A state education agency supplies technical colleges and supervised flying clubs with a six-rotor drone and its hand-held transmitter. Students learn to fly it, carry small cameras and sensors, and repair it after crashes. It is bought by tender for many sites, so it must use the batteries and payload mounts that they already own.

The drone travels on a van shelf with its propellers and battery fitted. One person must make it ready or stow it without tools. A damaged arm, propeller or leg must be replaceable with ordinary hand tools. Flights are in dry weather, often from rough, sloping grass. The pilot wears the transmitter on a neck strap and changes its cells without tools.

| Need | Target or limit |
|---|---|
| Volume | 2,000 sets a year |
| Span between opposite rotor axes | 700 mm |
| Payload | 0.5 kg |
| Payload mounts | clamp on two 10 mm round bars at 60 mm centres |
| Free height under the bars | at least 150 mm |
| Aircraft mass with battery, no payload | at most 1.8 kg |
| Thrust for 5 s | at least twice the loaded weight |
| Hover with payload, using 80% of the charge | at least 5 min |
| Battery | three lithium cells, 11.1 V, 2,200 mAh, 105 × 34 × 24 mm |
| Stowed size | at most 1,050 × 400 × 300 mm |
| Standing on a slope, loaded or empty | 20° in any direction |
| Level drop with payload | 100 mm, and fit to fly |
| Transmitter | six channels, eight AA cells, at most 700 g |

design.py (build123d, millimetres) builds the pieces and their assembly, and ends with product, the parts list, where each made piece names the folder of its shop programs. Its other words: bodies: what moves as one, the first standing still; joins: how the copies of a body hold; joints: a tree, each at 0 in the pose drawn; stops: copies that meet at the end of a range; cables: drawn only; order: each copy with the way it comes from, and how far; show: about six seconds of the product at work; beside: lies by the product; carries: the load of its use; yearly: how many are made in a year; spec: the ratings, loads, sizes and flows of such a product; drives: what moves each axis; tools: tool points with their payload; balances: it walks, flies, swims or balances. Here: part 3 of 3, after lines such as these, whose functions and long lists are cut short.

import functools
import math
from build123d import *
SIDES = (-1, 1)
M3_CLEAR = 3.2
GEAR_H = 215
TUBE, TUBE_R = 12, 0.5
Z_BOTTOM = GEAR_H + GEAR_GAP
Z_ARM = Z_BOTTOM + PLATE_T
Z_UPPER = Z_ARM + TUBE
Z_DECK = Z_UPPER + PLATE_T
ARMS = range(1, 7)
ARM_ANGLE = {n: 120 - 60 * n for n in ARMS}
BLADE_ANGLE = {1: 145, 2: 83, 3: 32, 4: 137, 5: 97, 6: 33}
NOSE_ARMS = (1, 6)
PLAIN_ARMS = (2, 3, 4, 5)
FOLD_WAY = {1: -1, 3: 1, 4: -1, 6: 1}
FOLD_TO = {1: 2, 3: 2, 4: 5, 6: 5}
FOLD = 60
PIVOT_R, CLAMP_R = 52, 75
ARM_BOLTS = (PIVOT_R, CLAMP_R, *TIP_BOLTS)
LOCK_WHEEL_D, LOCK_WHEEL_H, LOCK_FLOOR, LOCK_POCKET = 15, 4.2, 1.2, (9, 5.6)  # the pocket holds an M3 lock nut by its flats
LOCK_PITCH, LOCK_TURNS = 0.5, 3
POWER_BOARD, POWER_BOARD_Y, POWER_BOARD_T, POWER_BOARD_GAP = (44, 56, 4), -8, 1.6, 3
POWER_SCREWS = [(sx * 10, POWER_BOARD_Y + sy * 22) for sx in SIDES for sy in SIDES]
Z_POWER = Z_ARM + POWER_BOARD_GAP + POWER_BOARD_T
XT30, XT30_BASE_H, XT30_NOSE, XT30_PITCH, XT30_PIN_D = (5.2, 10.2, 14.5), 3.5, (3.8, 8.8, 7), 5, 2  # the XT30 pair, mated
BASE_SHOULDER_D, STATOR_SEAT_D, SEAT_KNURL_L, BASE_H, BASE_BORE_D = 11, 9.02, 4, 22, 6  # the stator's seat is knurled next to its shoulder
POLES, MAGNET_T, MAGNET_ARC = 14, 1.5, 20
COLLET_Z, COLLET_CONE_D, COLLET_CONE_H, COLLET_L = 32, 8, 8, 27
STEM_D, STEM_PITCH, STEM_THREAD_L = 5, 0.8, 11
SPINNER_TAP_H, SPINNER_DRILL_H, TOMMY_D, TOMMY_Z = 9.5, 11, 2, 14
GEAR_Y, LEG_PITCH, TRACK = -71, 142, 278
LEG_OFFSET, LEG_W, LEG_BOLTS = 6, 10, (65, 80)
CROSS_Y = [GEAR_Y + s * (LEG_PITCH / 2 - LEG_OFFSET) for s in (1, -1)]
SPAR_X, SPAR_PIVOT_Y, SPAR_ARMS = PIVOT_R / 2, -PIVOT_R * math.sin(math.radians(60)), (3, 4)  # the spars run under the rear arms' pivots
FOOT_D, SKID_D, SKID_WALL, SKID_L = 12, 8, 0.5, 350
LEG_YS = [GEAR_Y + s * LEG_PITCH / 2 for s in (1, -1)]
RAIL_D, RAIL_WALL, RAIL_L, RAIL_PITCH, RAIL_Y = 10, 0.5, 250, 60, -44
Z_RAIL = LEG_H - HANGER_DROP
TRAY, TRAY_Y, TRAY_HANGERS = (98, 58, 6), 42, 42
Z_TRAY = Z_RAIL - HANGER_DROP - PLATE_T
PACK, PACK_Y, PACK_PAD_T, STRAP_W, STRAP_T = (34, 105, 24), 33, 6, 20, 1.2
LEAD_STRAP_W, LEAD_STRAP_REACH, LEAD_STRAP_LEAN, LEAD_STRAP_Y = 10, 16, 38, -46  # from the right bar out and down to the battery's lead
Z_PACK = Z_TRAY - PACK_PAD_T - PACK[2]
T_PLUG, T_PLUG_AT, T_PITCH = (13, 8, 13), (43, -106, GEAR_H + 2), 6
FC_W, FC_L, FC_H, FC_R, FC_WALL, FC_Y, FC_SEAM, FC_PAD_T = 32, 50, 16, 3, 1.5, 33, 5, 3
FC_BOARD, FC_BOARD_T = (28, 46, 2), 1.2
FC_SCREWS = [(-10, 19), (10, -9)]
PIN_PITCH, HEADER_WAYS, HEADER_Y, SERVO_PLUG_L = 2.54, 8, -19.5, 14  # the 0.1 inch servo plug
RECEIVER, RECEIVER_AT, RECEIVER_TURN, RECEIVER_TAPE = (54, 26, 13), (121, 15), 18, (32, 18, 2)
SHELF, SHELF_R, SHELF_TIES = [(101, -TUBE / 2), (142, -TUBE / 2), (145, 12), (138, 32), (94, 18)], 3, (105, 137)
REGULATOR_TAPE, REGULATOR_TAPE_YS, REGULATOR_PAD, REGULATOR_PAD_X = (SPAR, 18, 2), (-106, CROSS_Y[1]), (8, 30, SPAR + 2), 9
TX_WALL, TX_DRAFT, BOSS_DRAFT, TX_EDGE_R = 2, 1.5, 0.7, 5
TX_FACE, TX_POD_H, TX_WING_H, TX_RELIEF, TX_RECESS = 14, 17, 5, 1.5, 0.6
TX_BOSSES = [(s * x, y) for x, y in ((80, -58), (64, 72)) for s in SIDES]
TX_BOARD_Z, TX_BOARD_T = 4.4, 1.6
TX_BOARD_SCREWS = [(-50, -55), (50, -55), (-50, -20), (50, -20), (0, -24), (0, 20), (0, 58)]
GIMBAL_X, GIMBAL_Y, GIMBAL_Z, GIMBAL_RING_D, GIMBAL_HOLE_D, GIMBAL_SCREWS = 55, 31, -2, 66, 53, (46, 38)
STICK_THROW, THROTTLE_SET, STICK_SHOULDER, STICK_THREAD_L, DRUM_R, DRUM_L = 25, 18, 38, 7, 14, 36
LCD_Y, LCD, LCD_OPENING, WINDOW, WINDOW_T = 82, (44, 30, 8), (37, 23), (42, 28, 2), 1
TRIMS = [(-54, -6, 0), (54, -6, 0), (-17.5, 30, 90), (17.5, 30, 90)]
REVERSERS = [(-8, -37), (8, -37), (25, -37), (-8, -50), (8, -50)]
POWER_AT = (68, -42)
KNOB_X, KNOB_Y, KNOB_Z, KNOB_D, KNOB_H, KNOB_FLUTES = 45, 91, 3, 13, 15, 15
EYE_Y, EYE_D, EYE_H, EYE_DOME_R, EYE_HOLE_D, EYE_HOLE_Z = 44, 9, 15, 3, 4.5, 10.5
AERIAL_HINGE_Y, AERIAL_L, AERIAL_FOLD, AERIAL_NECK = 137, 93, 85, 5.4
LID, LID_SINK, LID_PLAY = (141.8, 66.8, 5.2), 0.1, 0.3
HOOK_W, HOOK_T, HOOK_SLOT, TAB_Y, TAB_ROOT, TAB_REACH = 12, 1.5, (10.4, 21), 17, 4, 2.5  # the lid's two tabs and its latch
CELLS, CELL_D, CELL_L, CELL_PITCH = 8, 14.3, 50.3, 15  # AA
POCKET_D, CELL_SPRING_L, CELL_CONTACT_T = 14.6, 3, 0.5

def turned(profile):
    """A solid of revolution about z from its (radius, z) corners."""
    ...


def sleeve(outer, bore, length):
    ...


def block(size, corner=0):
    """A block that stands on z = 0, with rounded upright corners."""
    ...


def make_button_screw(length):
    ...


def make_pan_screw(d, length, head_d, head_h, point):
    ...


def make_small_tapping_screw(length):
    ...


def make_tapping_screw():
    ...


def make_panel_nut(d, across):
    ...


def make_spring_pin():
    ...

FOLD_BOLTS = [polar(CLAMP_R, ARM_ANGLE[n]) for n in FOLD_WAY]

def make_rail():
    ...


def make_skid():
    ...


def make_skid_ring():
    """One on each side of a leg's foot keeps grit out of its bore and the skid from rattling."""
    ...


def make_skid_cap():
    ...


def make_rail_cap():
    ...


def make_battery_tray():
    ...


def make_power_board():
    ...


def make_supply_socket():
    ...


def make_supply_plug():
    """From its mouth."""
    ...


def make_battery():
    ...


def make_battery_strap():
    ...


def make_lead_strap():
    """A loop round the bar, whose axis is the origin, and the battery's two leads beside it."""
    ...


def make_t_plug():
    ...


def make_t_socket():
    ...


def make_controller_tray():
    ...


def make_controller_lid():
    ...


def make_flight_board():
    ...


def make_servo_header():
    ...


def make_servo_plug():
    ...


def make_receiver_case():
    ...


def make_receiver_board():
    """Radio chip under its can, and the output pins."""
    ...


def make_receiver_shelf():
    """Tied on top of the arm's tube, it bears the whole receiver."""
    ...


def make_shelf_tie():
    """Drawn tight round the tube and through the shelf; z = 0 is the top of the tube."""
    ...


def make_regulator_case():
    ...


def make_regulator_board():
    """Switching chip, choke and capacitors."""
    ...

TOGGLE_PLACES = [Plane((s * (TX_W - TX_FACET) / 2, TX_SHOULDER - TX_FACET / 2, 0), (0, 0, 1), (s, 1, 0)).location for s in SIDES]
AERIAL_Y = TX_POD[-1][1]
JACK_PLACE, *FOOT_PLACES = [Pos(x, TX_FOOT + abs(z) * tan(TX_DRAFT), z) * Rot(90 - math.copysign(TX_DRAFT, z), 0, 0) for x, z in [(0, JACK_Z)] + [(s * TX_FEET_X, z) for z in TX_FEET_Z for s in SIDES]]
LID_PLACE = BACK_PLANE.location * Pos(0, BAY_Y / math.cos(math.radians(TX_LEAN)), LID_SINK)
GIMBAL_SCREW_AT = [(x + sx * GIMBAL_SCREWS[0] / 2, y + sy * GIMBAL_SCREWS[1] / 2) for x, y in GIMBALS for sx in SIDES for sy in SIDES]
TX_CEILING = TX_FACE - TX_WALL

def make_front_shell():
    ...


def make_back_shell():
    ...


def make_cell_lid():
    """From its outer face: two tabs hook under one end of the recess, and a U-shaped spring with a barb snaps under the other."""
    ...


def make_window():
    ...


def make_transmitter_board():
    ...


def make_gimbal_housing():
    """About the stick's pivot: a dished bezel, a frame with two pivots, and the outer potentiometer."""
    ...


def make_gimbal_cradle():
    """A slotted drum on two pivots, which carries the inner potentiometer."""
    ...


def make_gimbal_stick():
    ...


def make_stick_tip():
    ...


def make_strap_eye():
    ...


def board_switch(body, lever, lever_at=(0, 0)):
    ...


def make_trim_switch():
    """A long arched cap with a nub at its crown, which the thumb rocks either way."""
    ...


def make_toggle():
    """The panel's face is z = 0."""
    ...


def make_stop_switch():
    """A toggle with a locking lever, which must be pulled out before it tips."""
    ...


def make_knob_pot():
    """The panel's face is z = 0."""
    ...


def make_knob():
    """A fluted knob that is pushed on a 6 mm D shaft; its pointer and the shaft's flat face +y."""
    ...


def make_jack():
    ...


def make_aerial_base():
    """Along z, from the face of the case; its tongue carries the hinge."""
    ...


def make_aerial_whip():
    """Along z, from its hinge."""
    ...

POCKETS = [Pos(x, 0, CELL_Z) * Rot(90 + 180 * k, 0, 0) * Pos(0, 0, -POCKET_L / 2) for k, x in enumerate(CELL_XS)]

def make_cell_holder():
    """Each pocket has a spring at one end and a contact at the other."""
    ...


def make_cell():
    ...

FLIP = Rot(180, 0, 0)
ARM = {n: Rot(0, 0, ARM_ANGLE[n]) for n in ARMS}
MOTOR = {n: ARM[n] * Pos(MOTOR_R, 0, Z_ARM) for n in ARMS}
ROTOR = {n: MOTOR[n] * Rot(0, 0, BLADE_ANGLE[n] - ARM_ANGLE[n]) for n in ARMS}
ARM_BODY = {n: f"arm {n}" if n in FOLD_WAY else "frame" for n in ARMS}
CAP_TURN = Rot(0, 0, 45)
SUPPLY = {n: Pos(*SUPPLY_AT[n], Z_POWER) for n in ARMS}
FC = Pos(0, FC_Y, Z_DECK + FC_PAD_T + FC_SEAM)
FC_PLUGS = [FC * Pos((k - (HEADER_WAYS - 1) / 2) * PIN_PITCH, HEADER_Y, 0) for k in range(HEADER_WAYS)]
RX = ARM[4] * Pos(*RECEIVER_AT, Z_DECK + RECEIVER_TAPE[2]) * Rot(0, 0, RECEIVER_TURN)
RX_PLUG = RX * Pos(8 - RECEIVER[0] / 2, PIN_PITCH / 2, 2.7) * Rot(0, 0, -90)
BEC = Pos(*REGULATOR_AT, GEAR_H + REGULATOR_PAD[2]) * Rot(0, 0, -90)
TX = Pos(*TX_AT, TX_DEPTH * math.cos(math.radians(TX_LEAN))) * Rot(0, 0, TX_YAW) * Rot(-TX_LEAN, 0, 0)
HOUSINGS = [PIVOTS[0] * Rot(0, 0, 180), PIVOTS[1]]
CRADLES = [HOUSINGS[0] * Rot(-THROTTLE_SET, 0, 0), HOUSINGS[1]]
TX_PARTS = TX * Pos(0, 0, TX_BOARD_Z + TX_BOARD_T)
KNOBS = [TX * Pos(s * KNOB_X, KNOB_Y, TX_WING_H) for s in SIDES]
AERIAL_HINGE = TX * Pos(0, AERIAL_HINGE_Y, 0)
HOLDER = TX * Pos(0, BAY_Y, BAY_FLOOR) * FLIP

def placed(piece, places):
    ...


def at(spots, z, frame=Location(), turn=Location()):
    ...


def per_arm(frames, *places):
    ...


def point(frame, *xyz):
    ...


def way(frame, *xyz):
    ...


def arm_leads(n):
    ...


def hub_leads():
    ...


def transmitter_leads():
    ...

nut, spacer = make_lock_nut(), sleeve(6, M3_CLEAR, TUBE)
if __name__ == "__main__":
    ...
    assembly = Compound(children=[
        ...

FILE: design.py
        *placed(make_rail(), [Pos(s * RAIL_PITCH / 2, RAIL_Y + RAIL_L / 2, Z_RAIL) * Rot(90, 0, 0) for s in SIDES]),  # Rail
        *placed(make_rail_cap(), [Pos(s * RAIL_PITCH / 2, RAIL_Y + e * RAIL_L / 2, Z_RAIL) * Rot(-90 * e, 0, 0) for e in SIDES for s in SIDES]),  # Rail cap
        *placed(make_skid(), [Pos(s * TRACK / 2, GEAR_Y + SKID_L / 2, FOOT_D / 2) * Rot(90, 0, 0) for s in SIDES]),  # Skid
        *placed(make_spring_pin(), [Pos(s * TRACK / 2, y, FOOT_D / 2) * Rot(0, 90, 0) for y in LEG_YS for s in SIDES]),  # Skid pin
        *placed(make_skid_ring(), [Pos(s * TRACK / 2, y + e * LEG_W / 2, FOOT_D / 2) * Rot(-90 * e, 0, 0) for y in LEG_YS for e in SIDES for s in SIDES]),  # Skid ring
        *placed(make_skid_cap(), [Pos(s * TRACK / 2, GEAR_Y + e * SKID_L / 2, FOOT_D / 2) * Rot(-90 * e, 0, 0) for e in SIDES for s in SIDES]),  # Skid cap
        Pos(0, TRAY_Y, Z_TRAY) * make_battery_tray(),  # Battery tray-1
        Pos(0, TRAY_Y, Z_TRAY - PACK_PAD_T) * block((26, 54, PACK_PAD_T), 2),  # Battery pad-1
        Pos(0, PACK_Y, Z_PACK) * make_battery(),  # Battery-1
        Pos(0, TRAY_Y, Z_PACK) * make_battery_strap(),  # Battery strap-1
        Pos(RAIL_PITCH / 2, LEAD_STRAP_Y, Z_RAIL) * Rot(0, LEAD_STRAP_LEAN, 0) * make_lead_strap(),  # Lead strap-1
        Pos(*T_PLUG_AT) * make_t_plug(),  # T plug-1
        Pos(*T_PLUG_AT) * Pos(0, 0, -T_PLUG[2]) * make_t_socket(),  # T socket-1
        Pos(0, 0, Z_POWER - POWER_BOARD_T) * make_power_board(),  # Power board-1
        *placed(sleeve(6, M3_CLEAR, POWER_BOARD_GAP), at(POWER_SCREWS, Z_ARM)),  # Board spacer
        *placed(make_button_screw(12), at(POWER_SCREWS, Z_BOTTOM, turn=FLIP)),  # Power board screw
        *placed(nut, at(POWER_SCREWS, Z_POWER)),  # Power board nut
        *placed(make_supply_socket(), SUPPLY.values()),  # Supply socket
        *placed(make_supply_plug(), per_arm(SUPPLY, Pos(0, 0, XT30_BASE_H))),  # Supply plug
        *placed(block((8, 8, FC_PAD_T), 1), at([(sx * 9, FC_Y + y) for y in (-18, 11) for sx in SIDES], Z_DECK)),  # Controller pad
        FC * make_controller_tray(),  # Controller tray-1
        FC * Pos(0, 0, -FC_BOARD_T) * make_flight_board(),  # Flight board-1
        FC * Pos(0, HEADER_Y, 0) * make_servo_header(),  # Servo header-1
        FC * make_controller_lid(),  # Controller lid-1
        *placed(make_small_tapping_screw(9.5), at(FC_SCREWS, 2 - FC_SEAM, FC, FLIP)),  # Controller screw
        *placed(make_servo_plug(), FC_PLUGS + [RX_PLUG]),  # Servo plug
        ARM[4] * Pos(0, 0, Z_UPPER) * make_receiver_shelf(),  # Receiver shelf-1
        *placed(make_shelf_tie(), [ARM[4] * Pos(x, 0, Z_UPPER) for x in SHELF_TIES]),  # Shelf tie
        RX * Pos(0, 0, -RECEIVER_TAPE[2]) * block(RECEIVER_TAPE),  # Receiver tape-1
        RX * make_receiver_case(),  # Receiver case-1
        RX * make_receiver_board(),  # Receiver board-1
        *placed(block(REGULATOR_TAPE), at([(SPAR_X, y) for y in REGULATOR_TAPE_YS], Z_BOTTOM)),  # Regulator tape
        Pos(REGULATOR_PAD_X, CROSS_Y[1], GEAR_H) * block(REGULATOR_PAD),  # Regulator pad-1
        BEC * make_regulator_case(),  # Regulator case-1
        BEC * make_regulator_board(),  # Regulator board-1
        TX * make_back_shell(),  # Transmitter back shell-1
        TX * make_front_shell(),  # Transmitter front shell-1
        *placed(make_tapping_screw(), at(TX_BOSSES, -3, TX, FLIP)),  # Case screw
        TX * LID_PLACE * make_cell_lid(),  # Cell lid-1
        HOLDER * make_cell_holder(),  # Cell holder-1
        *placed(make_cell(), [HOLDER * pocket * Pos(0, 0, CELL_SPRING_L) for pocket in POCKETS]),  # Cell
        TX * Pos(0, LCD_Y, TX_POD_H - WINDOW_T) * make_window(),  # Window-1
        TX * Pos(0, 0, TX_BOARD_Z) * make_transmitter_board(),  # Transmitter board-1
        *placed(make_small_tapping_screw(6.5), at(TX_BOARD_SCREWS, TX_BOARD_Z, TX, FLIP)),  # Transmitter board screw
        TX_PARTS * Pos(0, LCD_Y, 0) * block(LCD),  # Display-1
        *placed(make_trim_switch(), [TX_PARTS * Pos(x, y, 0) * Rot(0, 0, turn) for x, y, turn in TRIMS]),  # Trim switch
        *placed(board_switch((13, 6, 5), (3, 3, 7.4), (-2.5, 0)), at(REVERSERS, 0, TX_PARTS)),  # Reversing switch
        TX_PARTS * Pos(*POWER_AT, 0) * board_switch((11, 27, 5.5), (9.5, 11, 10), (0, 6)),  # Power switch-1
        *placed(make_gimbal_housing(), HOUSINGS),  # Gimbal housing
        *placed(make_gimbal_cradle(), CRADLES),  # Gimbal cradle
        *placed(make_gimbal_stick(), CRADLES),  # Gimbal stick
        *placed(make_stick_tip(), [cradle * Pos(0, 0, STICK_SHOULDER) for cradle in CRADLES]),  # Stick tip
        *placed(make_pan_screw(2, 8, 4, 1.6, 0.3), at(GIMBAL_SCREW_AT, TX_FACE + TX_RELIEF, TX)),  # Gimbal screw
        TX * Pos(0, EYE_Y, TX_FACE + TX_RELIEF) * make_strap_eye(),  # Strap eye-1
        TX * Pos(0, EYE_Y, TX_CEILING) * FLIP * make_button_screw(8),  # Eye screw-1
        *placed(make_knob_pot(), KNOBS),  # Knob potentiometer
        *placed(make_panel_nut(7, 10), KNOBS),  # Potentiometer nut
        *placed(make_knob(), [place * Pos(0, 0, KNOB_Z) for place in KNOBS]),  # Knob
        TX * TOGGLE_PLACES[0] * make_toggle(),  # Toggle switch-1
        TX * TOGGLE_PLACES[1] * make_stop_switch(),  # Stop switch-1
        *placed(make_panel_nut(6, 8), [TX * place for place in TOGGLE_PLACES]),  # Toggle nut
        TX * JACK_PLACE * make_jack(),  # Charging socket-1
        TX * JACK_PLACE * Pos(0, 0, -TX_WALL - 2) * make_panel_nut(8, 10),  # Socket nut-1
        TX * Pos(0, AERIAL_Y, 0) * Rot(-90, 0, 0) * make_aerial_base(),  # Aerial base-1
        AERIAL_HINGE * Rot(0, 0, AERIAL_FOLD) * Rot(-90, 0, 0) * make_aerial_whip(),  # Aerial whip-1
        *placed(turned([(0, 0), (5, 0), (4.2, -3), (0, -3)]), [TX * place * FLIP for place in FOOT_PLACES]),  # Transmitter foot
    ])


# ---- The product

def made(folder, material, finish, **more):
    return {"folder": folder, "material": material, "finish": finish, **more}


def bought(name, finish, material, grams, **more):
    return {"bought": name, "finish": finish, "material": material, "grams": grams, **more}


def fastener(name):
    return {"bought": name, "finish": "blackened steel"}


def thread(male, d, pitch, start, end):
    return {"male": male, "d": d, "pitch": pitch, "from": start, "to": end}


def copies(piece, last, first=1):
    return [f"{piece}-{k}" for k in range(first, last + 1)]


def nth(piece, n, each=1):
    """The n-th set of copies of a piece."""
    return copies(piece, n * each, (n - 1) * each + 1)


def put(names, side=None, travel=30, **more):
    return {"put": [names] if isinstance(names, str) else names, **({"from": side, "travel": travel} if side else {}), **more}


def group(name, *steps):
    return {"group": name, "steps": list(steps)}


ABOVE, BELOW, AHEAD, BEHIND = (0, 0, 1), (0, 0, -1), (0, 1, 0), (0, -1, 0)
TX_FRONT, TX_BACK = way(TX, 0, 0, 1), way(TX, 0, 0, -1)
LAMINATE = "phenolic laminate"
MATT, GOLD, CASE, NYLON = "#26262a plastic", "#d4953f anodised", "#2c2c33 plastic", "#303036 plastic"
ESC_UNIT = "brushless motor speed controller 30 A opto, 3S, 11.1 V, multirotor type with no low-voltage cut-off"
STATOR_UNIT = "wound stator 2212 for outrunner motor, 12 slots, 950 KV, 11.1 V 16.5 A"
GIMBAL_UNIT = "transmitter stick gimbal with two 5k potentiometers, centring springs and friction leaf"
AERIAL_UNIT = "2.4 GHz aerial with friction hinge"

RECEIVER_UNIT = "2.4 GHz radio receiver, 7 channels, PPM output, 5 V"
REGULATOR_UNIT = "switching regulator 5 V 3 A, 3S input, with a pack-voltage lead through 10k"
PLUG_UNIT = "T connector pair, keyed, 60 A, 100 A peak"
SUPPLY_UNIT = "XT30 connector, keyed, 15 A, 30 A peak"
FOAM_TAPE = "double-sided foam tape"
TIE = bought("cable tie 2.5 x 160, nylon, 80 N", "black plastic", "pa66", 0.3, flexible=True)
SPACER = bought("aluminium round spacer M3 x 12, plain, outside 6", "aluminium", "aluminium", 0.65)
STEM_THREAD = thread(True, STEM_D, STEM_PITCH, (0, 0, COLLET_L), (0, 0, COLLET_L - STEM_THREAD_L))
SPINNER_THREAD = thread(False, STEM_D, STEM_PITCH, (0, 0, 0), (0, 0, SPINNER_TAP_H))

PIECES = {
    "Top plate": made("top_plate", LAMINATE, MATT),
    "Bottom plate": made("bottom_plate", LAMINATE, MATT),
    "Motor plate": made("motor_plate", LAMINATE, MATT),
    "Guard plate": made("guard_plate", LAMINATE, MATT),
    "Cross plate": made("cross_plate", LAMINATE, MATT),
    "Battery tray": made("battery_tray", LAMINATE, MATT),
    "Receiver shelf": made("receiver_shelf", LAMINATE, MATT),
    "Gear spar": made("gear_spar", "aluminium 6061-T6", "black anodised"),
    "Lock wheel": made("lock_wheel", "aluminium 6061-T6", "aluminium"),
    "Arm tube": made("arm_tube", "aluminium 6061-T6", "black anodised"),
    "Crush sleeve": made("crush_sleeve", "aluminium 6061-T6", "aluminium"),
    "Rail": made("rail", "aluminium 6061-T6", "black anodised"),
    "Skid": made("skid", "aluminium 6061-T6", "black anodised"),
    "Leg": made("leg", "PA6-GF30", MATT),
    "Rail hanger": made("rail_hanger", "PA6-GF30", MATT),
    "Rail bush": made("rail_bush", "rubber EPDM", "black rubber"),
    "Rail cap": made("rail_cap", "rubber EPDM", "black rubber"),
    "Skid ring": made("skid_ring", "rubber EPDM", "black rubber"),
    "Skid cap": made("skid_cap", "rubber EPDM", "black rubber"),
    "Motor base": made("motor_base", "aluminium 6061-T6", GOLD),
    "Bell cap": made("bell_cap", "aluminium 6061-T6", GOLD),
    "Flux ring": made("flux_ring", "mild steel S235", "nickel"),
    "Motor shaft": made("motor_shaft", "stainless steel 420", "stainless steel"),
    "Collet": made("collet", "aluminium 6061-T6", "aluminium", threads=[STEM_THREAD]),
    "Left-hand collet": made("collet_left", "aluminium 6061-T6", "aluminium", threads=[{**STEM_THREAD, "left": True}]),
    "Drive collar": made("drive_collar", "aluminium 6061-T6", "aluminium"),
    "Spinner nut": made("spinner_nut", "aluminium 6061-T6", "aluminium", threads=[SPINNER_THREAD]),
    "Left-hand spinner nut": made("spinner_nut_left", "aluminium 6061-T6", "aluminium", threads=[{**SPINNER_THREAD, "left": True}]),
    "Propeller CCW": made("propeller_ccw", "PA6-GF30", NYLON),
    "Propeller CW": made("propeller_cw", "PA6-GF30", NYLON),
    "Power board": made("power_board", "FR4", "black"),
    "Flight board": made("flight_board", "FR4", "red"),
    "Controller tray": made("controller_tray", "ABS", "light grey plastic"),
    "Controller lid": made("controller_lid", "PC", "clear"),
    "Transmitter front shell": made("front_shell", "ABS", CASE),
    "Transmitter back shell": made("back_shell", "ABS", CASE),
    "Cell lid": made("cell_lid", "ABS", CASE),
    "Window": made("window", "acrylic", "clear"),
    "Transmitter board": made("transmitter_board", "FR4", "green"),
    "Stick tip": made("stick_tip", "aluminium 6061-T6", "aluminium"),
    "Strap eye": made("strap_eye", "brass C360", "chrome"),
    **{name: fastener("ISO7380 M3x20") for name in ("Arm screw", "Mount screw")},
    **{name: fastener("ISO7380 M3x12") for name in ("Leg screw", "Hanger screw", "Power board screw")},
    **{name: {"bought": "ISO10511 M3"} for name in ("Arm nut", "Fold nut", "Hub nut", "Spar nut", "Mount nut", "Leg nut", "Hanger nut", "Power board nut")},
    "Case screw": fastener("TAPPING 2.9x9.5"),
    "Hub screw": fastener("ISO7380 M3x30"),
    "Spar screw": fastener("ISO7380 M3x28"),
    "Fold screw": fastener("ISO7380 M3x25"),
    "Tail screw": fastener("ISO7380 M3x14"),
    "Tray screw": fastener("ISO7380 M3x10"),
    "Motor screw": fastener("ISO7380 M3x6"),  # locked with threadlocker
    "Eye screw": fastener("ISO7380 M3x8"),
    "Set screw": fastener("ISO4026 M3x3"),  # locked with threadlocker
    "Gimbal screw": fastener("ISO7045 M2x8"),
    "Controller screw": {"bought": "TAPPING 2.2x9.5"},
    "Transmitter board screw": {"bought": "TAPPING 2.2x6.5"},
    "Fold washer": bought("large washer ISO7093 M3, 9 x 0.8", "blackened steel", "mild steel", 0.35),
    "Skid pin": bought("slotted spring pin ISO 8752 2.5 x 12, heavy duty, 4.38 kN", "blackened steel", "spring steel", 0.274, flexible=True),
    "Propeller washer": {"bought": "ISO7089 M5"},
    "E-clip": {"bought": "DIN6799 2.3"},
    "Bearing outer ring": {"bought": "BEARING 683"},
    "Bearing inner ring": {"bought": "BEARING 683"},
    "Shim": bought("shim ring 3 x 4.3 x 0.5", "brass", "brass", 0.03),
    "Hub spacer": SPACER,
    "Mount spacer": SPACER,
    "Gear spacer": bought("aluminium round spacer M3 x 6, plain, outside 6", "aluminium", "aluminium", 0.33),
    "Board spacer": bought("round spacer M3 x 3, bore 3.2, outside 6, nylon", "white plastic", "nylon", 0.07),
    "Nose sleeve": bought("heat-shrink sleeve 19 mm, 150 long", "#e6d93c plastic", "polyolefin", 2.2, flexible=True),
    "Stator stack": bought(STATOR_UNIT, "steel", "electrical steel", 13),
    "Stator winding": bought(STATOR_UNIT, "copper", "enamelled copper", 10),
    "Magnet": bought("arc magnet N40SH, 12 x 4.2 x 1.5", "nickel", "neodymium", 0.57),
    "Speed controller sleeve": bought(ESC_UNIT, MATT, "polyolefin", 2),
    "Speed controller board": bought(ESC_UNIT, "dark green plastic", "FR4", 11),
    "Speed controller heat sink": bought(ESC_UNIT, "aluminium", "aluminium", 3.2),
    "Cable tie": TIE,
    "Nose cable tie": TIE,
    "Shelf tie": TIE,
    "Supply socket": bought(f"{SUPPLY_UNIT}, upright board socket", "black plastic", "nylon", 0.8),
    "Supply plug": bought(f"{SUPPLY_UNIT}, plug with solder cups", "black plastic", "nylon", 0.8),
    "Bullet plug": bought("3.5 mm bullet plug and socket in heat-shrink, 40 A", "#38181a plastic", "brass", 1.3),  # the mated pair is one piece
    "Battery": bought("lithium polymer battery 3S 11.1 V 2200 mAh 45C", "#24407c plastic", "lithium polymer", 190),
    "Battery pad": bought("self-adhesive foam pad 26 x 54 x 6", "black foam", "foam", 1),
    "Battery strap": bought("hook-and-loop battery strap 20 x 200", "black fabric", "fabric", 3, flexible=True),
    "Lead strap": bought("hook-and-loop strap 10 x 100", "black fabric", "fabric", 0.8, flexible=True),
    "T plug": bought(PLUG_UNIT, "#b5302a plastic", "nylon", 2.5),  # the halves hang on their leads and are pulled apart by hand
    "T socket": bought(PLUG_UNIT, "#b5302a plastic", "nylon", 2.5),
    "Controller pad": bought(f"{FOAM_TAPE} 8 x 8 x 3", "dark grey foam", "foam", 0.05),
    "Receiver tape": bought(f"{FOAM_TAPE} 32 x 18 x 2", "dark grey foam", "foam", 0.3),
    "Regulator tape": bought(f"{FOAM_TAPE} 18 x 6 x 2", "dark grey foam", "foam", 0.06),
    "Regulator pad": bought("foam pad 30 x 8 x 8, self-adhesive on both faces", "dark grey foam", "foam", 0.3),
    "Servo header": bought("right-angle pin header 3 x 8, 2.54 mm", "black plastic", "PBT", 2),
    "Servo plug": bought("keyed servo plug, 3 way, 2.54 mm", "black plastic", "PBT", 0.4),
    "Receiver case": bought(RECEIVER_UNIT, "#3a3c38 plastic", "ABS", 5),
    "Receiver board": bought(RECEIVER_UNIT, "dark green plastic", "FR4", 6),
    "Regulator case": bought(REGULATOR_UNIT, "#38383c plastic", "ABS", 7),
    "Regulator board": bought(REGULATOR_UNIT, "dark green plastic", "FR4", 13),
    "Cell holder": bought("battery holder 8 x AA in series, 122 x 57 x 11, spring contacts, leads, 12 V", "black plastic", "ABS", 25),
    "Cell": {"bought": "CELL AA", "grams": 23},
    "Display": bought("segment LCD module 44 x 30 with backlight, I2C, 3.3 V", "#7f979b plastic", "glass", 12),
    "Trim switch": bought("two-way trim lever switch for boards", "black plastic", "POM", 1),
    "Reversing switch": bought("slide switch SPDT for boards, 13 x 6", "black plastic", "POM", 0.7),
    "Power switch": bought("slide switch for boards with cap, 12 V 1 A", "#3c3c42 plastic", "POM", 3),
    "Gimbal housing": bought(GIMBAL_UNIT, "#24242a plastic", "PA6-GF30", 22, threads=[
        thread(False, 2, 0.4, (x, y, TX_CEILING - GIMBAL_Z), (x, y, TX_CEILING - GIMBAL_Z - 6)) for x, y, z in [place.position for place in GridLocations(*GIMBAL_SCREWS, 2, 2)]]),
    "Gimbal cradle": bought(GIMBAL_UNIT, "black plastic", "POM", 8),
    "Gimbal stick": bought(GIMBAL_UNIT, "stainless steel", "steel", 5, threads=[thread(True, 3, 0.5, (0, 0, STICK_SHOULDER + STICK_THREAD_L), (0, 0, STICK_SHOULDER))]),
    "Knob potentiometer": bought("rotary potentiometer 9 mm, 5k linear, D shaft, M7", "steel", "zinc", 4, threads=[thread(True, 7, 0.75, (0, 0, 2.5), (0, 0, -TX_WALL))]),
    "Potentiometer nut": bought("thin panel nut M7x0.75, hexagon 10, 2 thick, brass", "nickel", "brass", 0.8, threads=[thread(False, 7, 0.75, (0, 0, 0), (0, 0, 2))]),
    "Knob": bought("push-on control knob, 13 x 15, with a gripping band for a 6 mm D shaft", "black plastic", "ABS", 1.7),
    "Toggle switch": bought("toggle switch M6, on-on, SPDT, short lever", "#44444a plastic", "steel", 4.5, threads=[thread(True, 6, 0.75, (0, 0, 3.5), (0, 0, -TX_WALL))]),
    "Stop switch": bought("toggle switch M6, on-on, SPDT, locking lever", "#b5302a plastic", "steel", 5, threads=[thread(True, 6, 0.75, (0, 0, 3.5), (0, 0, -TX_WALL))]),
    "Toggle nut": bought("thin panel nut M6x0.75, hexagon 8, 2 thick, brass", "blackened steel", "brass", 0.45, threads=[thread(False, 6, 0.75, (0, 0, 0), (0, 0, 2))]),
    "Charging socket": bought("DC barrel socket, panel 5.5 x 2.1, M8, 24 V 1 A", "chrome", "brass", 3, threads=[thread(True, 8, 0.75, (0, 0, 0), (0, 0, -8))]),
    "Socket nut": bought("thin panel nut M8x0.75, hexagon 10, 2 thick, brass", "nickel", "brass", 0.6, threads=[thread(False, 8, 0.75, (0, 0, 0), (0, 0, 2))]),
    "Aerial base": bought(AERIAL_UNIT, "black plastic", "POM", 3),
    "Aerial whip": bought(AERIAL_UNIT, "black plastic", "POM", 5),
    "Transmitter foot": {"bought": "FOOT 10x3"},
}


def handed(anticlockwise, clockwise):
    """By rotor, the copy of a piece that comes in two hands."""
    return {n: f"{anticlockwise if n % 2 else clockwise}-{(n + 1) // 2}" for n in ARMS}


PROPELLER = handed("Propeller CCW", "Propeller CW")
COLLET = handed("Collet", "Left-hand collet")
SPINNER = handed("Spinner nut", "Left-hand spinner nut")
SLEEVE = {n: f"Nose sleeve-{k}" for k, n in enumerate(NOSE_ARMS, 1)}
TIE_OF = {**{n: f"Cable tie-{k}" for k, n in enumerate(PLAIN_ARMS, 1)}, **{n: f"Nose cable tie-{k}" for k, n in enumerate(NOSE_ARMS, 1)}}
FOLDER = {n: k for k, n in enumerate(FOLD_WAY, 1)}
RECEIVER_PLUG = f"Servo plug-{HEADER_WAYS + 1}"
ESC_PARTS = ("Speed controller sleeve", "Speed controller board", "Speed controller heat sink")
GIMBAL_PARTS = ("Gimbal housing", "Gimbal cradle", "Gimbal stick")
TX_SWITCHES = copies("Trim switch", len(TRIMS)) + copies("Reversing switch", len(REVERSERS)) + ["Power switch-1", "Display-1"]


def set_of(n, counts):
    return [name for piece, each in counts.items() for name in nth(piece, n, each)]


def rotor_copies(n):
    counts = {"Bearing inner ring": 2, "Flux ring": 1, "Magnet": POLES, "Bell cap": 1, "Set screw": 2, "Motor shaft": 1, "Shim": 1, "E-clip": 1, "Drive collar": 1, "Propeller washer": 1}
    return [PROPELLER[n], COLLET[n], SPINNER[n], *set_of(n, counts)]


def folding_copies(n):
    k = FOLDER[n]
    names = set_of(n, {"Arm tube": 1, "Crush sleeve": len(ARM_BOLTS), "Motor plate": 1, "Guard plate": 1, "Mount spacer": 3, "Mount screw": 5, "Mount nut": 5, "Motor screw": 4, "Motor base": 1,
                       "Bearing outer ring": 2, "Stator stack": 1, "Stator winding": 1, "Bullet plug": 3, **dict.fromkeys(ESC_PARTS, 1)})
    names += [TIE_OF[n], f"Fold screw-{k}", f"Fold washer-{k}"]
    receiver = ["Receiver shelf-1", *copies("Shelf tie", 2), "Receiver tape-1", "Receiver case-1", "Receiver board-1", RECEIVER_PLUG]
    return names + ([SLEEVE[n]] if n in SLEEVE else []) + (receiver if n == 4 else [])


def arm_joins(n):
    joins = [[f"Stator stack-{n}", f"Motor base-{n}", "press"], [f"Flux ring-{n}", f"Bell cap-{n}", "press"], [f"Motor shaft-{n}", f"Bell cap-{n}", "press"]]
    joins += [[COLLET[n], f"Motor shaft-{n}", "clamp"]]  # the spinner nut draws the slit cone into the drive collar
    joins += [[ring, f"Motor base-{n}", "glue"] for ring in nth("Bearing outer ring", n, 2)]  # against its shoulder, with anaerobic retaining compound for 150 C, so that the balls keep their play
    joins += [[f"Bearing inner ring-{2 * n}", f"Motor shaft-{n}", "press"]]  # the upper ring is a light press; the lower one slides on, and bears on the E-clip
    joins += [[magnet, f"Flux ring-{n}", "glue"] for magnet in nth("Magnet", n, POLES)]  # a comb spaces them while the glue sets, and the finished bell is balanced with putty
    joins += [[prop, f"Arm tube-{n}", "glue"] for prop in nth("Crush sleeve", n, len(ARM_BOLTS))]
    joins += [[f"Supply socket-{n}", "Power board-1", "solder"], [f"Supply plug-{n}", f"Supply socket-{n}", "press"]]  # held by its sprung pins, and pulled off by hand
    joins += [[TIE_OF[n], held, "tie"] for held in (f"Speed controller sleeve-{n}", SLEEVE.get(n, f"Arm tube-{n}"))]  # a ratchet strap drawn tight
    return joins + ([[SLEEVE[n], f"Arm tube-{n}", "crimp"]] if n in SLEEVE else [])  # shrunk on with heat


JOINS = [
    *[join for n in ARMS for join in arm_joins(n)],
    *[[f"{piece}-{k}", f"{tube}-{2 - k % 2}", "press"] for piece, tube in (("Rail bush", "Rail"), ("Skid ring", "Skid")) for k in range(1, 9)],
    *[[f"{piece}-{k}", f"{tube}-{2 - k % 2}", "press"] for piece, tube in (("Rail cap", "Rail"), ("Skid cap", "Skid")) for k in range(1, 5)],
    *[[f"Fold nut-{k}", f"Lock wheel-{k}", "glue"] for k in FOLDER.values()],
    *[[f"Fold screw-{k}", nth("Crush sleeve", n, len(ARM_BOLTS))[1], "glue"] for n, k in FOLDER.items()],  # threadlocker keeps it from turning with the wheel, and yields to a key
    *[[f"Skid pin-{k}", f"Leg-{k}", "press"] for k in range(1, 5)],
    ["Battery pad-1", "Battery tray-1", "glue"],
    ["Battery strap-1", "Battery-1", "tie"], ["Battery strap-1", "Battery tray-1", "tie"],  # a hook-and-loop strap, opened to change the battery
    ["Lead strap-1", "Rail-2", "tie"],  # another, which holds the battery's lead outside the right bar
    *[[pad, piece, "glue"] for pad in copies("Controller pad", 4) for piece in ("Top plate-1", "Controller tray-1")],
    ["Servo header-1", "Flight board-1", "solder"],
    *[[plug, "Servo header-1", "press"] for plug in copies("Servo plug", HEADER_WAYS)], [RECEIVER_PLUG, "Receiver board-1", "press"],  # held by spring contacts, and pulled off by hand
    *[[tie, held, "tie"] for tie in copies("Shelf tie", 2) for held in ("Receiver shelf-1", "Arm tube-4")],
    ["Receiver tape-1", "Receiver shelf-1", "glue"], ["Receiver tape-1", "Receiver case-1", "glue"],
    *[[tape, piece, "glue"] for tape in copies("Regulator tape", 2) for piece in ("Gear spar-2", "Regulator case-1")],
    ["Regulator pad-1", "Cross plate-2", "glue"], ["Regulator pad-1", "Regulator case-1", "glue"],
    ["Cell lid-1", "Transmitter back shell-1", "snap"],
    ["Window-1", "Transmitter front shell-1", "glue"], ["Cell holder-1", "Transmitter back shell-1", "glue"],
    *[[cell, "Cell holder-1", "snap"] for cell in copies("Cell", CELLS)],  # clipped in between the holder's springs
    *[[part, "Transmitter board-1", "solder"] for part in TX_SWITCHES],
    *[[f"Knob-{k}", f"Knob potentiometer-{k}", "press"] for k in (1, 2)],
    *[[foot, f"Transmitter {half} shell-1", "glue"] for k, half in enumerate(("back", "front"), 1) for foot in nth("Transmitter foot", k, 2)],
]

SPIN = {n: 1 if n % 2 else -1 for n in ARMS}
# To fold, the blades are first turned along their arms, and each lock wheel is screwed down out of its seat
UNLOCKED = 360 * LOCK_TURNS
BLADES_IN_LINE = {n: SPIN[n] * (ARM_ANGLE[n] - BLADE_ANGLE[n]) % 180 for n in ARMS}


def hinge(name, on, moves, frame, axis, **more):
    return {"name": name, "type": "hinge", "on": on, "moves": moves, "at": tuple(frame.position), "axis": way(frame, *axis), **more}


JOINTS = [
    *[hinge(f"fold {n}", "frame", f"arm {n}", ARM[n] * Pos(PIVOT_R, 0, Z_ARM + TUBE / 2), (0, 0, turn), range=[0, FOLD], holds_by=[f"Lock wheel-{FOLDER[n]}", "Bottom plate-1"],
            after={f"lock {n}": UNLOCKED, **{f"rotor {k}": BLADES_IN_LINE[k] for k in (n, FOLD_TO[n])}}) for n, turn in FOLD_WAY.items()],
    *[{"name": f"lock {n}", "type": "screw", "on": f"arm {n}", "moves": f"lock {n}", "at": (*spot, Z_BOTTOM - LOCK_FLOOR), "axis": BELOW, "pitch": LOCK_PITCH, "range": [0, UNLOCKED]}
      for n, spot in zip(FOLD_WAY, FOLD_BOLTS)],
    *[hinge(f"rotor {n}", ARM_BODY[n], f"rotor {n}", MOTOR[n] * Pos(0, 0, BASE_H / 2), (0, 0, SPIN[n])) for n in ARMS],
    # The throttle stays where it is set, by a friction leaf; the other three stick axes spring back to the middle
    hinge("throttle", "frame", "throttle cradle", HOUSINGS[0], (1, 0, 0), range=[THROTTLE_SET - STICK_THROW, THROTTLE_SET + STICK_THROW], holds_by=["Gimbal housing-1", "Gimbal cradle-1"]),
    hinge("yaw", "throttle cradle", "left stick", CRADLES[0], (0, -1, 0), range=[-STICK_THROW, STICK_THROW], holds_by=["Gimbal cradle-1", "Gimbal stick-1"]),
    hinge("pitch", "frame", "pitch cradle", HOUSINGS[1], (-1, 0, 0), range=[-STICK_THROW, STICK_THROW], holds_by=["Gimbal housing-2", "Gimbal cradle-2"]),
    hinge("roll", "pitch cradle", "right stick", CRADLES[1], (0, 1, 0), range=[-STICK_THROW, STICK_THROW], holds_by=["Gimbal cradle-2", "Gimbal stick-2"]),
    hinge("aerial", "frame", "aerial", AERIAL_HINGE, (0, 0, -1), range=[AERIAL_FOLD - 90, AERIAL_FOLD], holds_by=["Aerial base-1", "Aerial whip-1"], lifted=True),
]


def arm_steps(n):
    """The mount is stacked on its five screws, heads down in a nest, so that they locate tube, spacers and plates."""
    bearing = [[f"Bearing outer ring-{k}", f"Bearing inner ring-{k}"] for k in (2 * n - 1, 2 * n)]
    screws = [put(name, way(ROTOR[n] * CAP_TURN, s, 0, 0), 12) for name, s in zip(nth("Set screw", n, 2), SIDES)]
    pivot, clamp, inner, outer = nth("Crush sleeve", n, len(ARM_BOLTS))
    props = [put(name, way(ARM[n], end, 0, 0), 55) for name, end in ((clamp, -1), (pivot, -1), (inner, 1), (outer, 1))]
    return [
        group(f"bell {n}", put(f"Bell cap-{n}"), put(f"Flux ring-{n}", BELOW), put(nth("Magnet", n, POLES), BELOW), put(f"Motor shaft-{n}", BELOW, 45), *screws, put(f"Shim-{n}", BELOW)),
        # The stator is pressed on while the seats are empty. The lower bearing goes in after the bell, so that a tube through the base's bore backs the upper inner ring
        group(f"motor {n}", put(f"Motor base-{n}"), put([f"Stator stack-{n}", f"Stator winding-{n}"], ABOVE), put(bearing[1], ABOVE),
              put(f"@bell {n}", ABOVE), put(bearing[0], BELOW), put(f"E-clip-{n}", way(ROTOR[n], -1, 0, 0), 20), put(f"Motor plate-{n}", BELOW), put(nth("Motor screw", n, 4), BELOW)),
        group(f"tube {n}", put(f"Arm tube-{n}"), *props, *([put(SLEEVE[n], way(ARM[n], 1, 0, 0), 200)] if n in SLEEVE else [])),
        group(f"boom {n}", put(f"Guard plate-{n}"), put(nth("Mount screw", n, 5), ABOVE), put(f"@tube {n}", BELOW), put(nth("Mount spacer", n, 3), BELOW),
              put(f"@motor {n}", BELOW, 55), put(nth("Mount nut", n, 5), BELOW))]


def gear_steps(k):
    """Legs and hangers on the front (1) or rear (2) cross plate."""
    return group(f"arch {k}", put(f"Cross plate-{k}"), put(nth("Leg", k, 2), BELOW), put(nth("Leg nut", 2 * k - 1, 2), AHEAD, 15), put(nth("Leg nut", 2 * k, 2), BEHIND, 15),
                 put(nth("Leg screw", k, 4), ABOVE), put(nth("Rail hanger", k, 2), BELOW), put(nth("Hanger screw", k, 4), ABOVE), put(nth("Hanger nut", k, 4), BELOW),
                 put(nth("Rail bush", k, 2), AHEAD, 20))


def each(piece):
    return copies(piece, len(ARMS))


TX_STEPS = [
    group("board", put("Transmitter board-1"), put(TX_SWITCHES, TX_FRONT)),
    group("front", put("Transmitter front shell-1"), put("Window-1", TX_FRONT), put("Strap eye-1", TX_FRONT), put("Eye screw-1", TX_BACK),
          *[put([f"{part}-{k}" for part in GIMBAL_PARTS], TX_BACK, 60) for k in (1, 2)], put(copies("Gimbal screw", 8), TX_FRONT),
          *[put(f"Stick tip-{k}", way(cradle, 0, 0, 1)) for k, cradle in enumerate(CRADLES, 1)],
          put(copies("Knob potentiometer", 2), TX_BACK), put(copies("Potentiometer nut", 2), TX_FRONT), put(copies("Knob", 2), TX_FRONT),
          put("@board", TX_BACK), put(copies("Transmitter board screw", len(TX_BOARD_SCREWS)), TX_BACK),
          put(["Toggle switch-1", "Stop switch-1"], TX_BACK), put(["Aerial base-1", "Aerial whip-1"], TX_BACK)),
    group("transmitter", put("Transmitter back shell-1"), put("Charging socket-1", way(TX * JACK_PLACE, 0, 0, 1)),
          put("Socket nut-1", path=[[9.3 * v for v in way(TX * JACK_PLACE, 0, 0, -1)], [40 * v for v in TX_FRONT]]),
          put("Cell holder-1", TX_BACK, 40), put("@front", TX_FRONT), put(copies("Case screw", 4), TX_BACK, 60),
          *[put(f"Toggle nut-{k}", way(TX * place, 0, 0, 1), 20) for k, place in enumerate(TOGGLE_PLACES, 1)],
          *[put(copies("Cell", CELLS)[k::2], TX_BACK, 40) for k in (0, 1)],
          put("Cell lid-1", turn={"at": tuple(point(TX * LID_PLACE, -LID[0] / 2, 0, TX_WALL)), "axis": way(TX * LID_PLACE, 0, 1, 0), "angle": 7},
              path=[way(TX * LID_PLACE, TAB_REACH + 0.5, 0, 0), way(TX * LID_PLACE, 0, 0, -30)]),
          put(copies("Transmitter foot", 4), way(TX, 0, -1, 0)))]

ORDER = [
    *[step for n in ARMS for step in arm_steps(n)],
    group("floor", put("Bottom plate-1"), put(copies("Power board screw", 4), BELOW), put(copies("Board spacer", 4), ABOVE), put("Power board-1", ABOVE),
          put(each("Supply socket"), ABOVE), put(copies("Power board nut", 4), ABOVE)),
    *[group(f"lock {n}", put(f"Lock wheel-{k}"), put(f"Fold nut-{k}", BELOW)) for n, k in FOLDER.items()],
    gear_steps(1), gear_steps(2),
    group("tray", put("Battery tray-1"), put(nth("Rail hanger", 2, 4), ABOVE), put(copies("Tray screw", 8), BELOW), put(nth("Hanger nut", 2, 8), ABOVE),
          put(nth("Rail bush", 3, 2), BEHIND, 20), put(nth("Rail bush", 4, 2), AHEAD, 20), put("Battery pad-1", BELOW)),
    group("controller", put("Controller tray-1"), put("Flight board-1", ABOVE), put("Servo header-1", ABOVE), put("Controller lid-1", ABOVE), put(copies("Controller screw", 2), BELOW)),
    *TX_STEPS,
    # The frame is built on its back: the top plate's bolts stand up from a nest, and locate the arms, spacers, bottom plate, spars and front arch in turn
    put("Top plate-1"), put(copies("Fold washer", 4), ABOVE), put(copies("Arm screw", 6) + copies("Fold screw", 4) + copies("Spar screw", 4) + copies("Hub screw", 4), ABOVE, 40),
    *[put(f"@boom {n}", BELOW, 40) for n in ARMS], put(copies("Hub spacer", 6), BELOW, 40), put("@floor", BELOW, 40), put(copies("Arm nut", 6), BELOW),
    *[put(f"@lock {n}", BELOW) for n in FOLD_WAY], put(copies("Gear spar", 2) + copies("Gear spacer", 2), BELOW), put(nth("Spar nut", 1, 4), BELOW),
    put("@arch 1", BELOW), put(copies("Hub nut", 4), BELOW), put(copies("Tail screw", 4), ABOVE), put("@arch 2", BELOW), put(nth("Spar nut", 2, 4), BELOW),
    put(copies("Rail", 2), AHEAD, 280), put("@tray", AHEAD, 80),
    *[put(nth("Skid ring", k, 2), side) for k, side in enumerate((BEHIND, AHEAD) * 2, 1)], put(copies("Skid", 2), AHEAD, 280),
    *[put(copies("Skid pin", 4)[k::2], (s, 0, 0), 20) for k, s in enumerate(SIDES)],
    put(nth("Rail cap", 1, 2) + nth("Skid cap", 1, 2), BEHIND), put(nth("Rail cap", 2, 2) + nth("Skid cap", 2, 2), AHEAD),
    *[put([f"{part}-{n}" for part in ESC_PARTS], ABOVE) for n in ARMS], put(list(TIE_OF.values()), in_place="tied"), put(copies("Bullet plug", 18), ABOVE), put(each("Supply plug"), ABOVE),
    put(copies("Controller pad", 4), ABOVE), put("@controller", ABOVE), put("Receiver shelf-1", ABOVE), put(copies("Shelf tie", 2), in_place="tied"),
    put("Receiver tape-1", ABOVE), put(["Receiver case-1", "Receiver board-1"], ABOVE),
    put(copies("Regulator tape", 2) + ["Regulator pad-1"], ABOVE), put(["Regulator case-1", "Regulator board-1"], ABOVE),
    *[put(copies("Servo plug", HEADER_WAYS)[k::2], BEHIND, 15) for k in (0, 1)], put(RECEIVER_PLUG, way(RX_PLUG, 0, -1, 0), 15),
    put(list(COLLET.values()), ABOVE), put(each("Drive collar"), ABOVE), put(list(PROPELLER.values()), ABOVE), put(each("Propeller washer"), ABOVE), put(list(SPINNER.values()), ABOVE),
    put("Battery-1", BELOW), put("Battery strap-1", in_place="threaded"), put(["T plug-1", "T socket-1"], ABOVE, 50), put("Lead strap-1", in_place="tied"),
    put("@transmitter", BEHIND, 200),
]


def spinning(turns):
    return {f"rotor {n}": 360 * turns for n in ARMS}


product = {
    "name": "Folding 700 mm hexacopter with transmitter",
    "yearly": 2000,
    "pieces": PIECES,
    "bodies": {"frame": ["Bottom plate-1"], **{f"arm {n}": folding_copies(n) for n in FOLD_WAY}, **{f"rotor {n}": rotor_copies(n) for n in ARMS},
               **{f"lock {n}": [f"Fold nut-{k}", f"Lock wheel-{k}"] for n, k in FOLDER.items()},
               "throttle cradle": ["Gimbal cradle-1"], "left stick": ["Gimbal stick-1", "Stick tip-1"],
               "pitch cradle": ["Gimbal cradle-2"], "right stick": ["Gimbal stick-2", "Stick tip-2"], "aerial": ["Aerial whip-1"]},
    "joins": JOINS,
    "joints": JOINTS,
    "stops": [{"joint": f"fold {n}", "at": end, "between": [f"Fold screw-{k}", "Top plate-1"]} for n, k in FOLDER.items() for end in (0, FOLD)],
    # 950 rpm/V gives 0.01 N m an ampere, and 0.5 A is lost in iron and bearings: 12.5 A steady, 16.5 A for a minute, 7,250 rpm under load
    "drives": [{"joint": f"rotor {n}", "by": [f"Stator winding-{n}", f"Flux ring-{n}"], "rated": 0.12, "peak": 0.16, "speed": 43500, "brake": False} for n in ARMS],
    "tools": [{"on": "Rail-1", "at": [0, GEAR_Y, Z_RAIL], "payload_kg": 0.5}],
    "carries": [{"on": copies("Rail", 2), "newtons": 5}],
    "balances": True,
    "beside": ["Transmitter back shell-1"],
    # 11.1 V, 99 A peak: battery, T plug (the main switch), 12 AWG pair, power board; this pair has no fuse, since one that blew would stop all six rotors.
    # The pack is a plain flight pack with no circuit of its own; it is taken out to be charged on a balancing charger.
    # From the power board a 25 A fuse, an XT30 plug and an 18 AWG pair to each 30 A speed controller (12.5 A steady, 16.5 A peak), which never cuts its motor for low voltage.
    # The flight board reads the pack on a third core of the regulator's lead: it sounds its beeper at 10.5 V, and at 9.9 V it lets the aircraft down under control.
    # Hover takes 11 to 19 A. From the throttles and the voltage the flight board holds the sum to the T plug's 60 A, allows 99 A for 5 s, and eases off before the pack sags under 9.6 V.
    # Motors 1 to 6: three phases each from the speed controller on the same arm, 18 AWG to the bullet plugs and 20 AWG beyond, two of them crossed on motors 2, 4 and 6; they have no brakes or encoders.
    # 5 V, 3 A: the regulator, fed from the power board's 3 A fuse and JST XH socket, through a three-core lead to way 5 of the flight board; on to the receiver through its three-core lead at way 1.
    # 3.3 V, 0.2 A: the flight board's own regulator, for its controller, its gyroscope and accelerometer, and its beeper.
    # Throttle pulses: a twisted pair from the flight board to each speed controller, which stops its motor a second after they cease.
    # Channel 5 is the stop switch: the flight board stops all motors at any throttle, and keeps them off until the switch is back, the throttle is closed and they are armed again.
    # Transmitter, 12 V: eight cells, 0.5 A resettable fuse, power switch, and a step-down converter to 3.3 V, 0.15 A, which loses under 0.1 W. A 15 V adaptor trickles 80 mA into rechargeable cells, and is for no others.
    # The four stick potentiometers and two knobs have three cores each and the two toggles two; each set is drawn as one lead
    "cables": [lead for n in ARMS for lead in arm_leads(n)] + hub_leads() + transmitter_leads(),
    "order": ORDER,
    "show": [{"move": {"throttle": 12, **spinning(1)}, "seconds": 1},
             {"move": {"throttle": 40, "pitch": 20, "roll": -15, **spinning(5)}, "seconds": 1.5, "steady": True},
             {"move": {"throttle": 30, "pitch": -10, "roll": 15, "yaw": 20, **spinning(9)}, "seconds": 1.5, "steady": True},
             {"move": {"throttle": THROTTLE_SET - STICK_THROW, "pitch": 0, "roll": 0, "yaw": 0, **{f"rotor {n}": 3600 + BLADES_IN_LINE[n] for n in ARMS}}, "seconds": 1},
             {"move": {f"lock {n}": UNLOCKED for n in FOLD_WAY}, "seconds": 0.4},
             {"move": {f"fold {n}": FOLD for n in FOLD_WAY}, "seconds": 1.2}],
    # The mass is 1,300 g of aircraft and an estimated 600 g of transmitter; the load is one rotor's full thrust
    "spec": {"grams": 1900, "volts": 11.1, "loads": [{"on": "Motor base-2", "newtons": 9.3, "way": ABOVE}]},
}
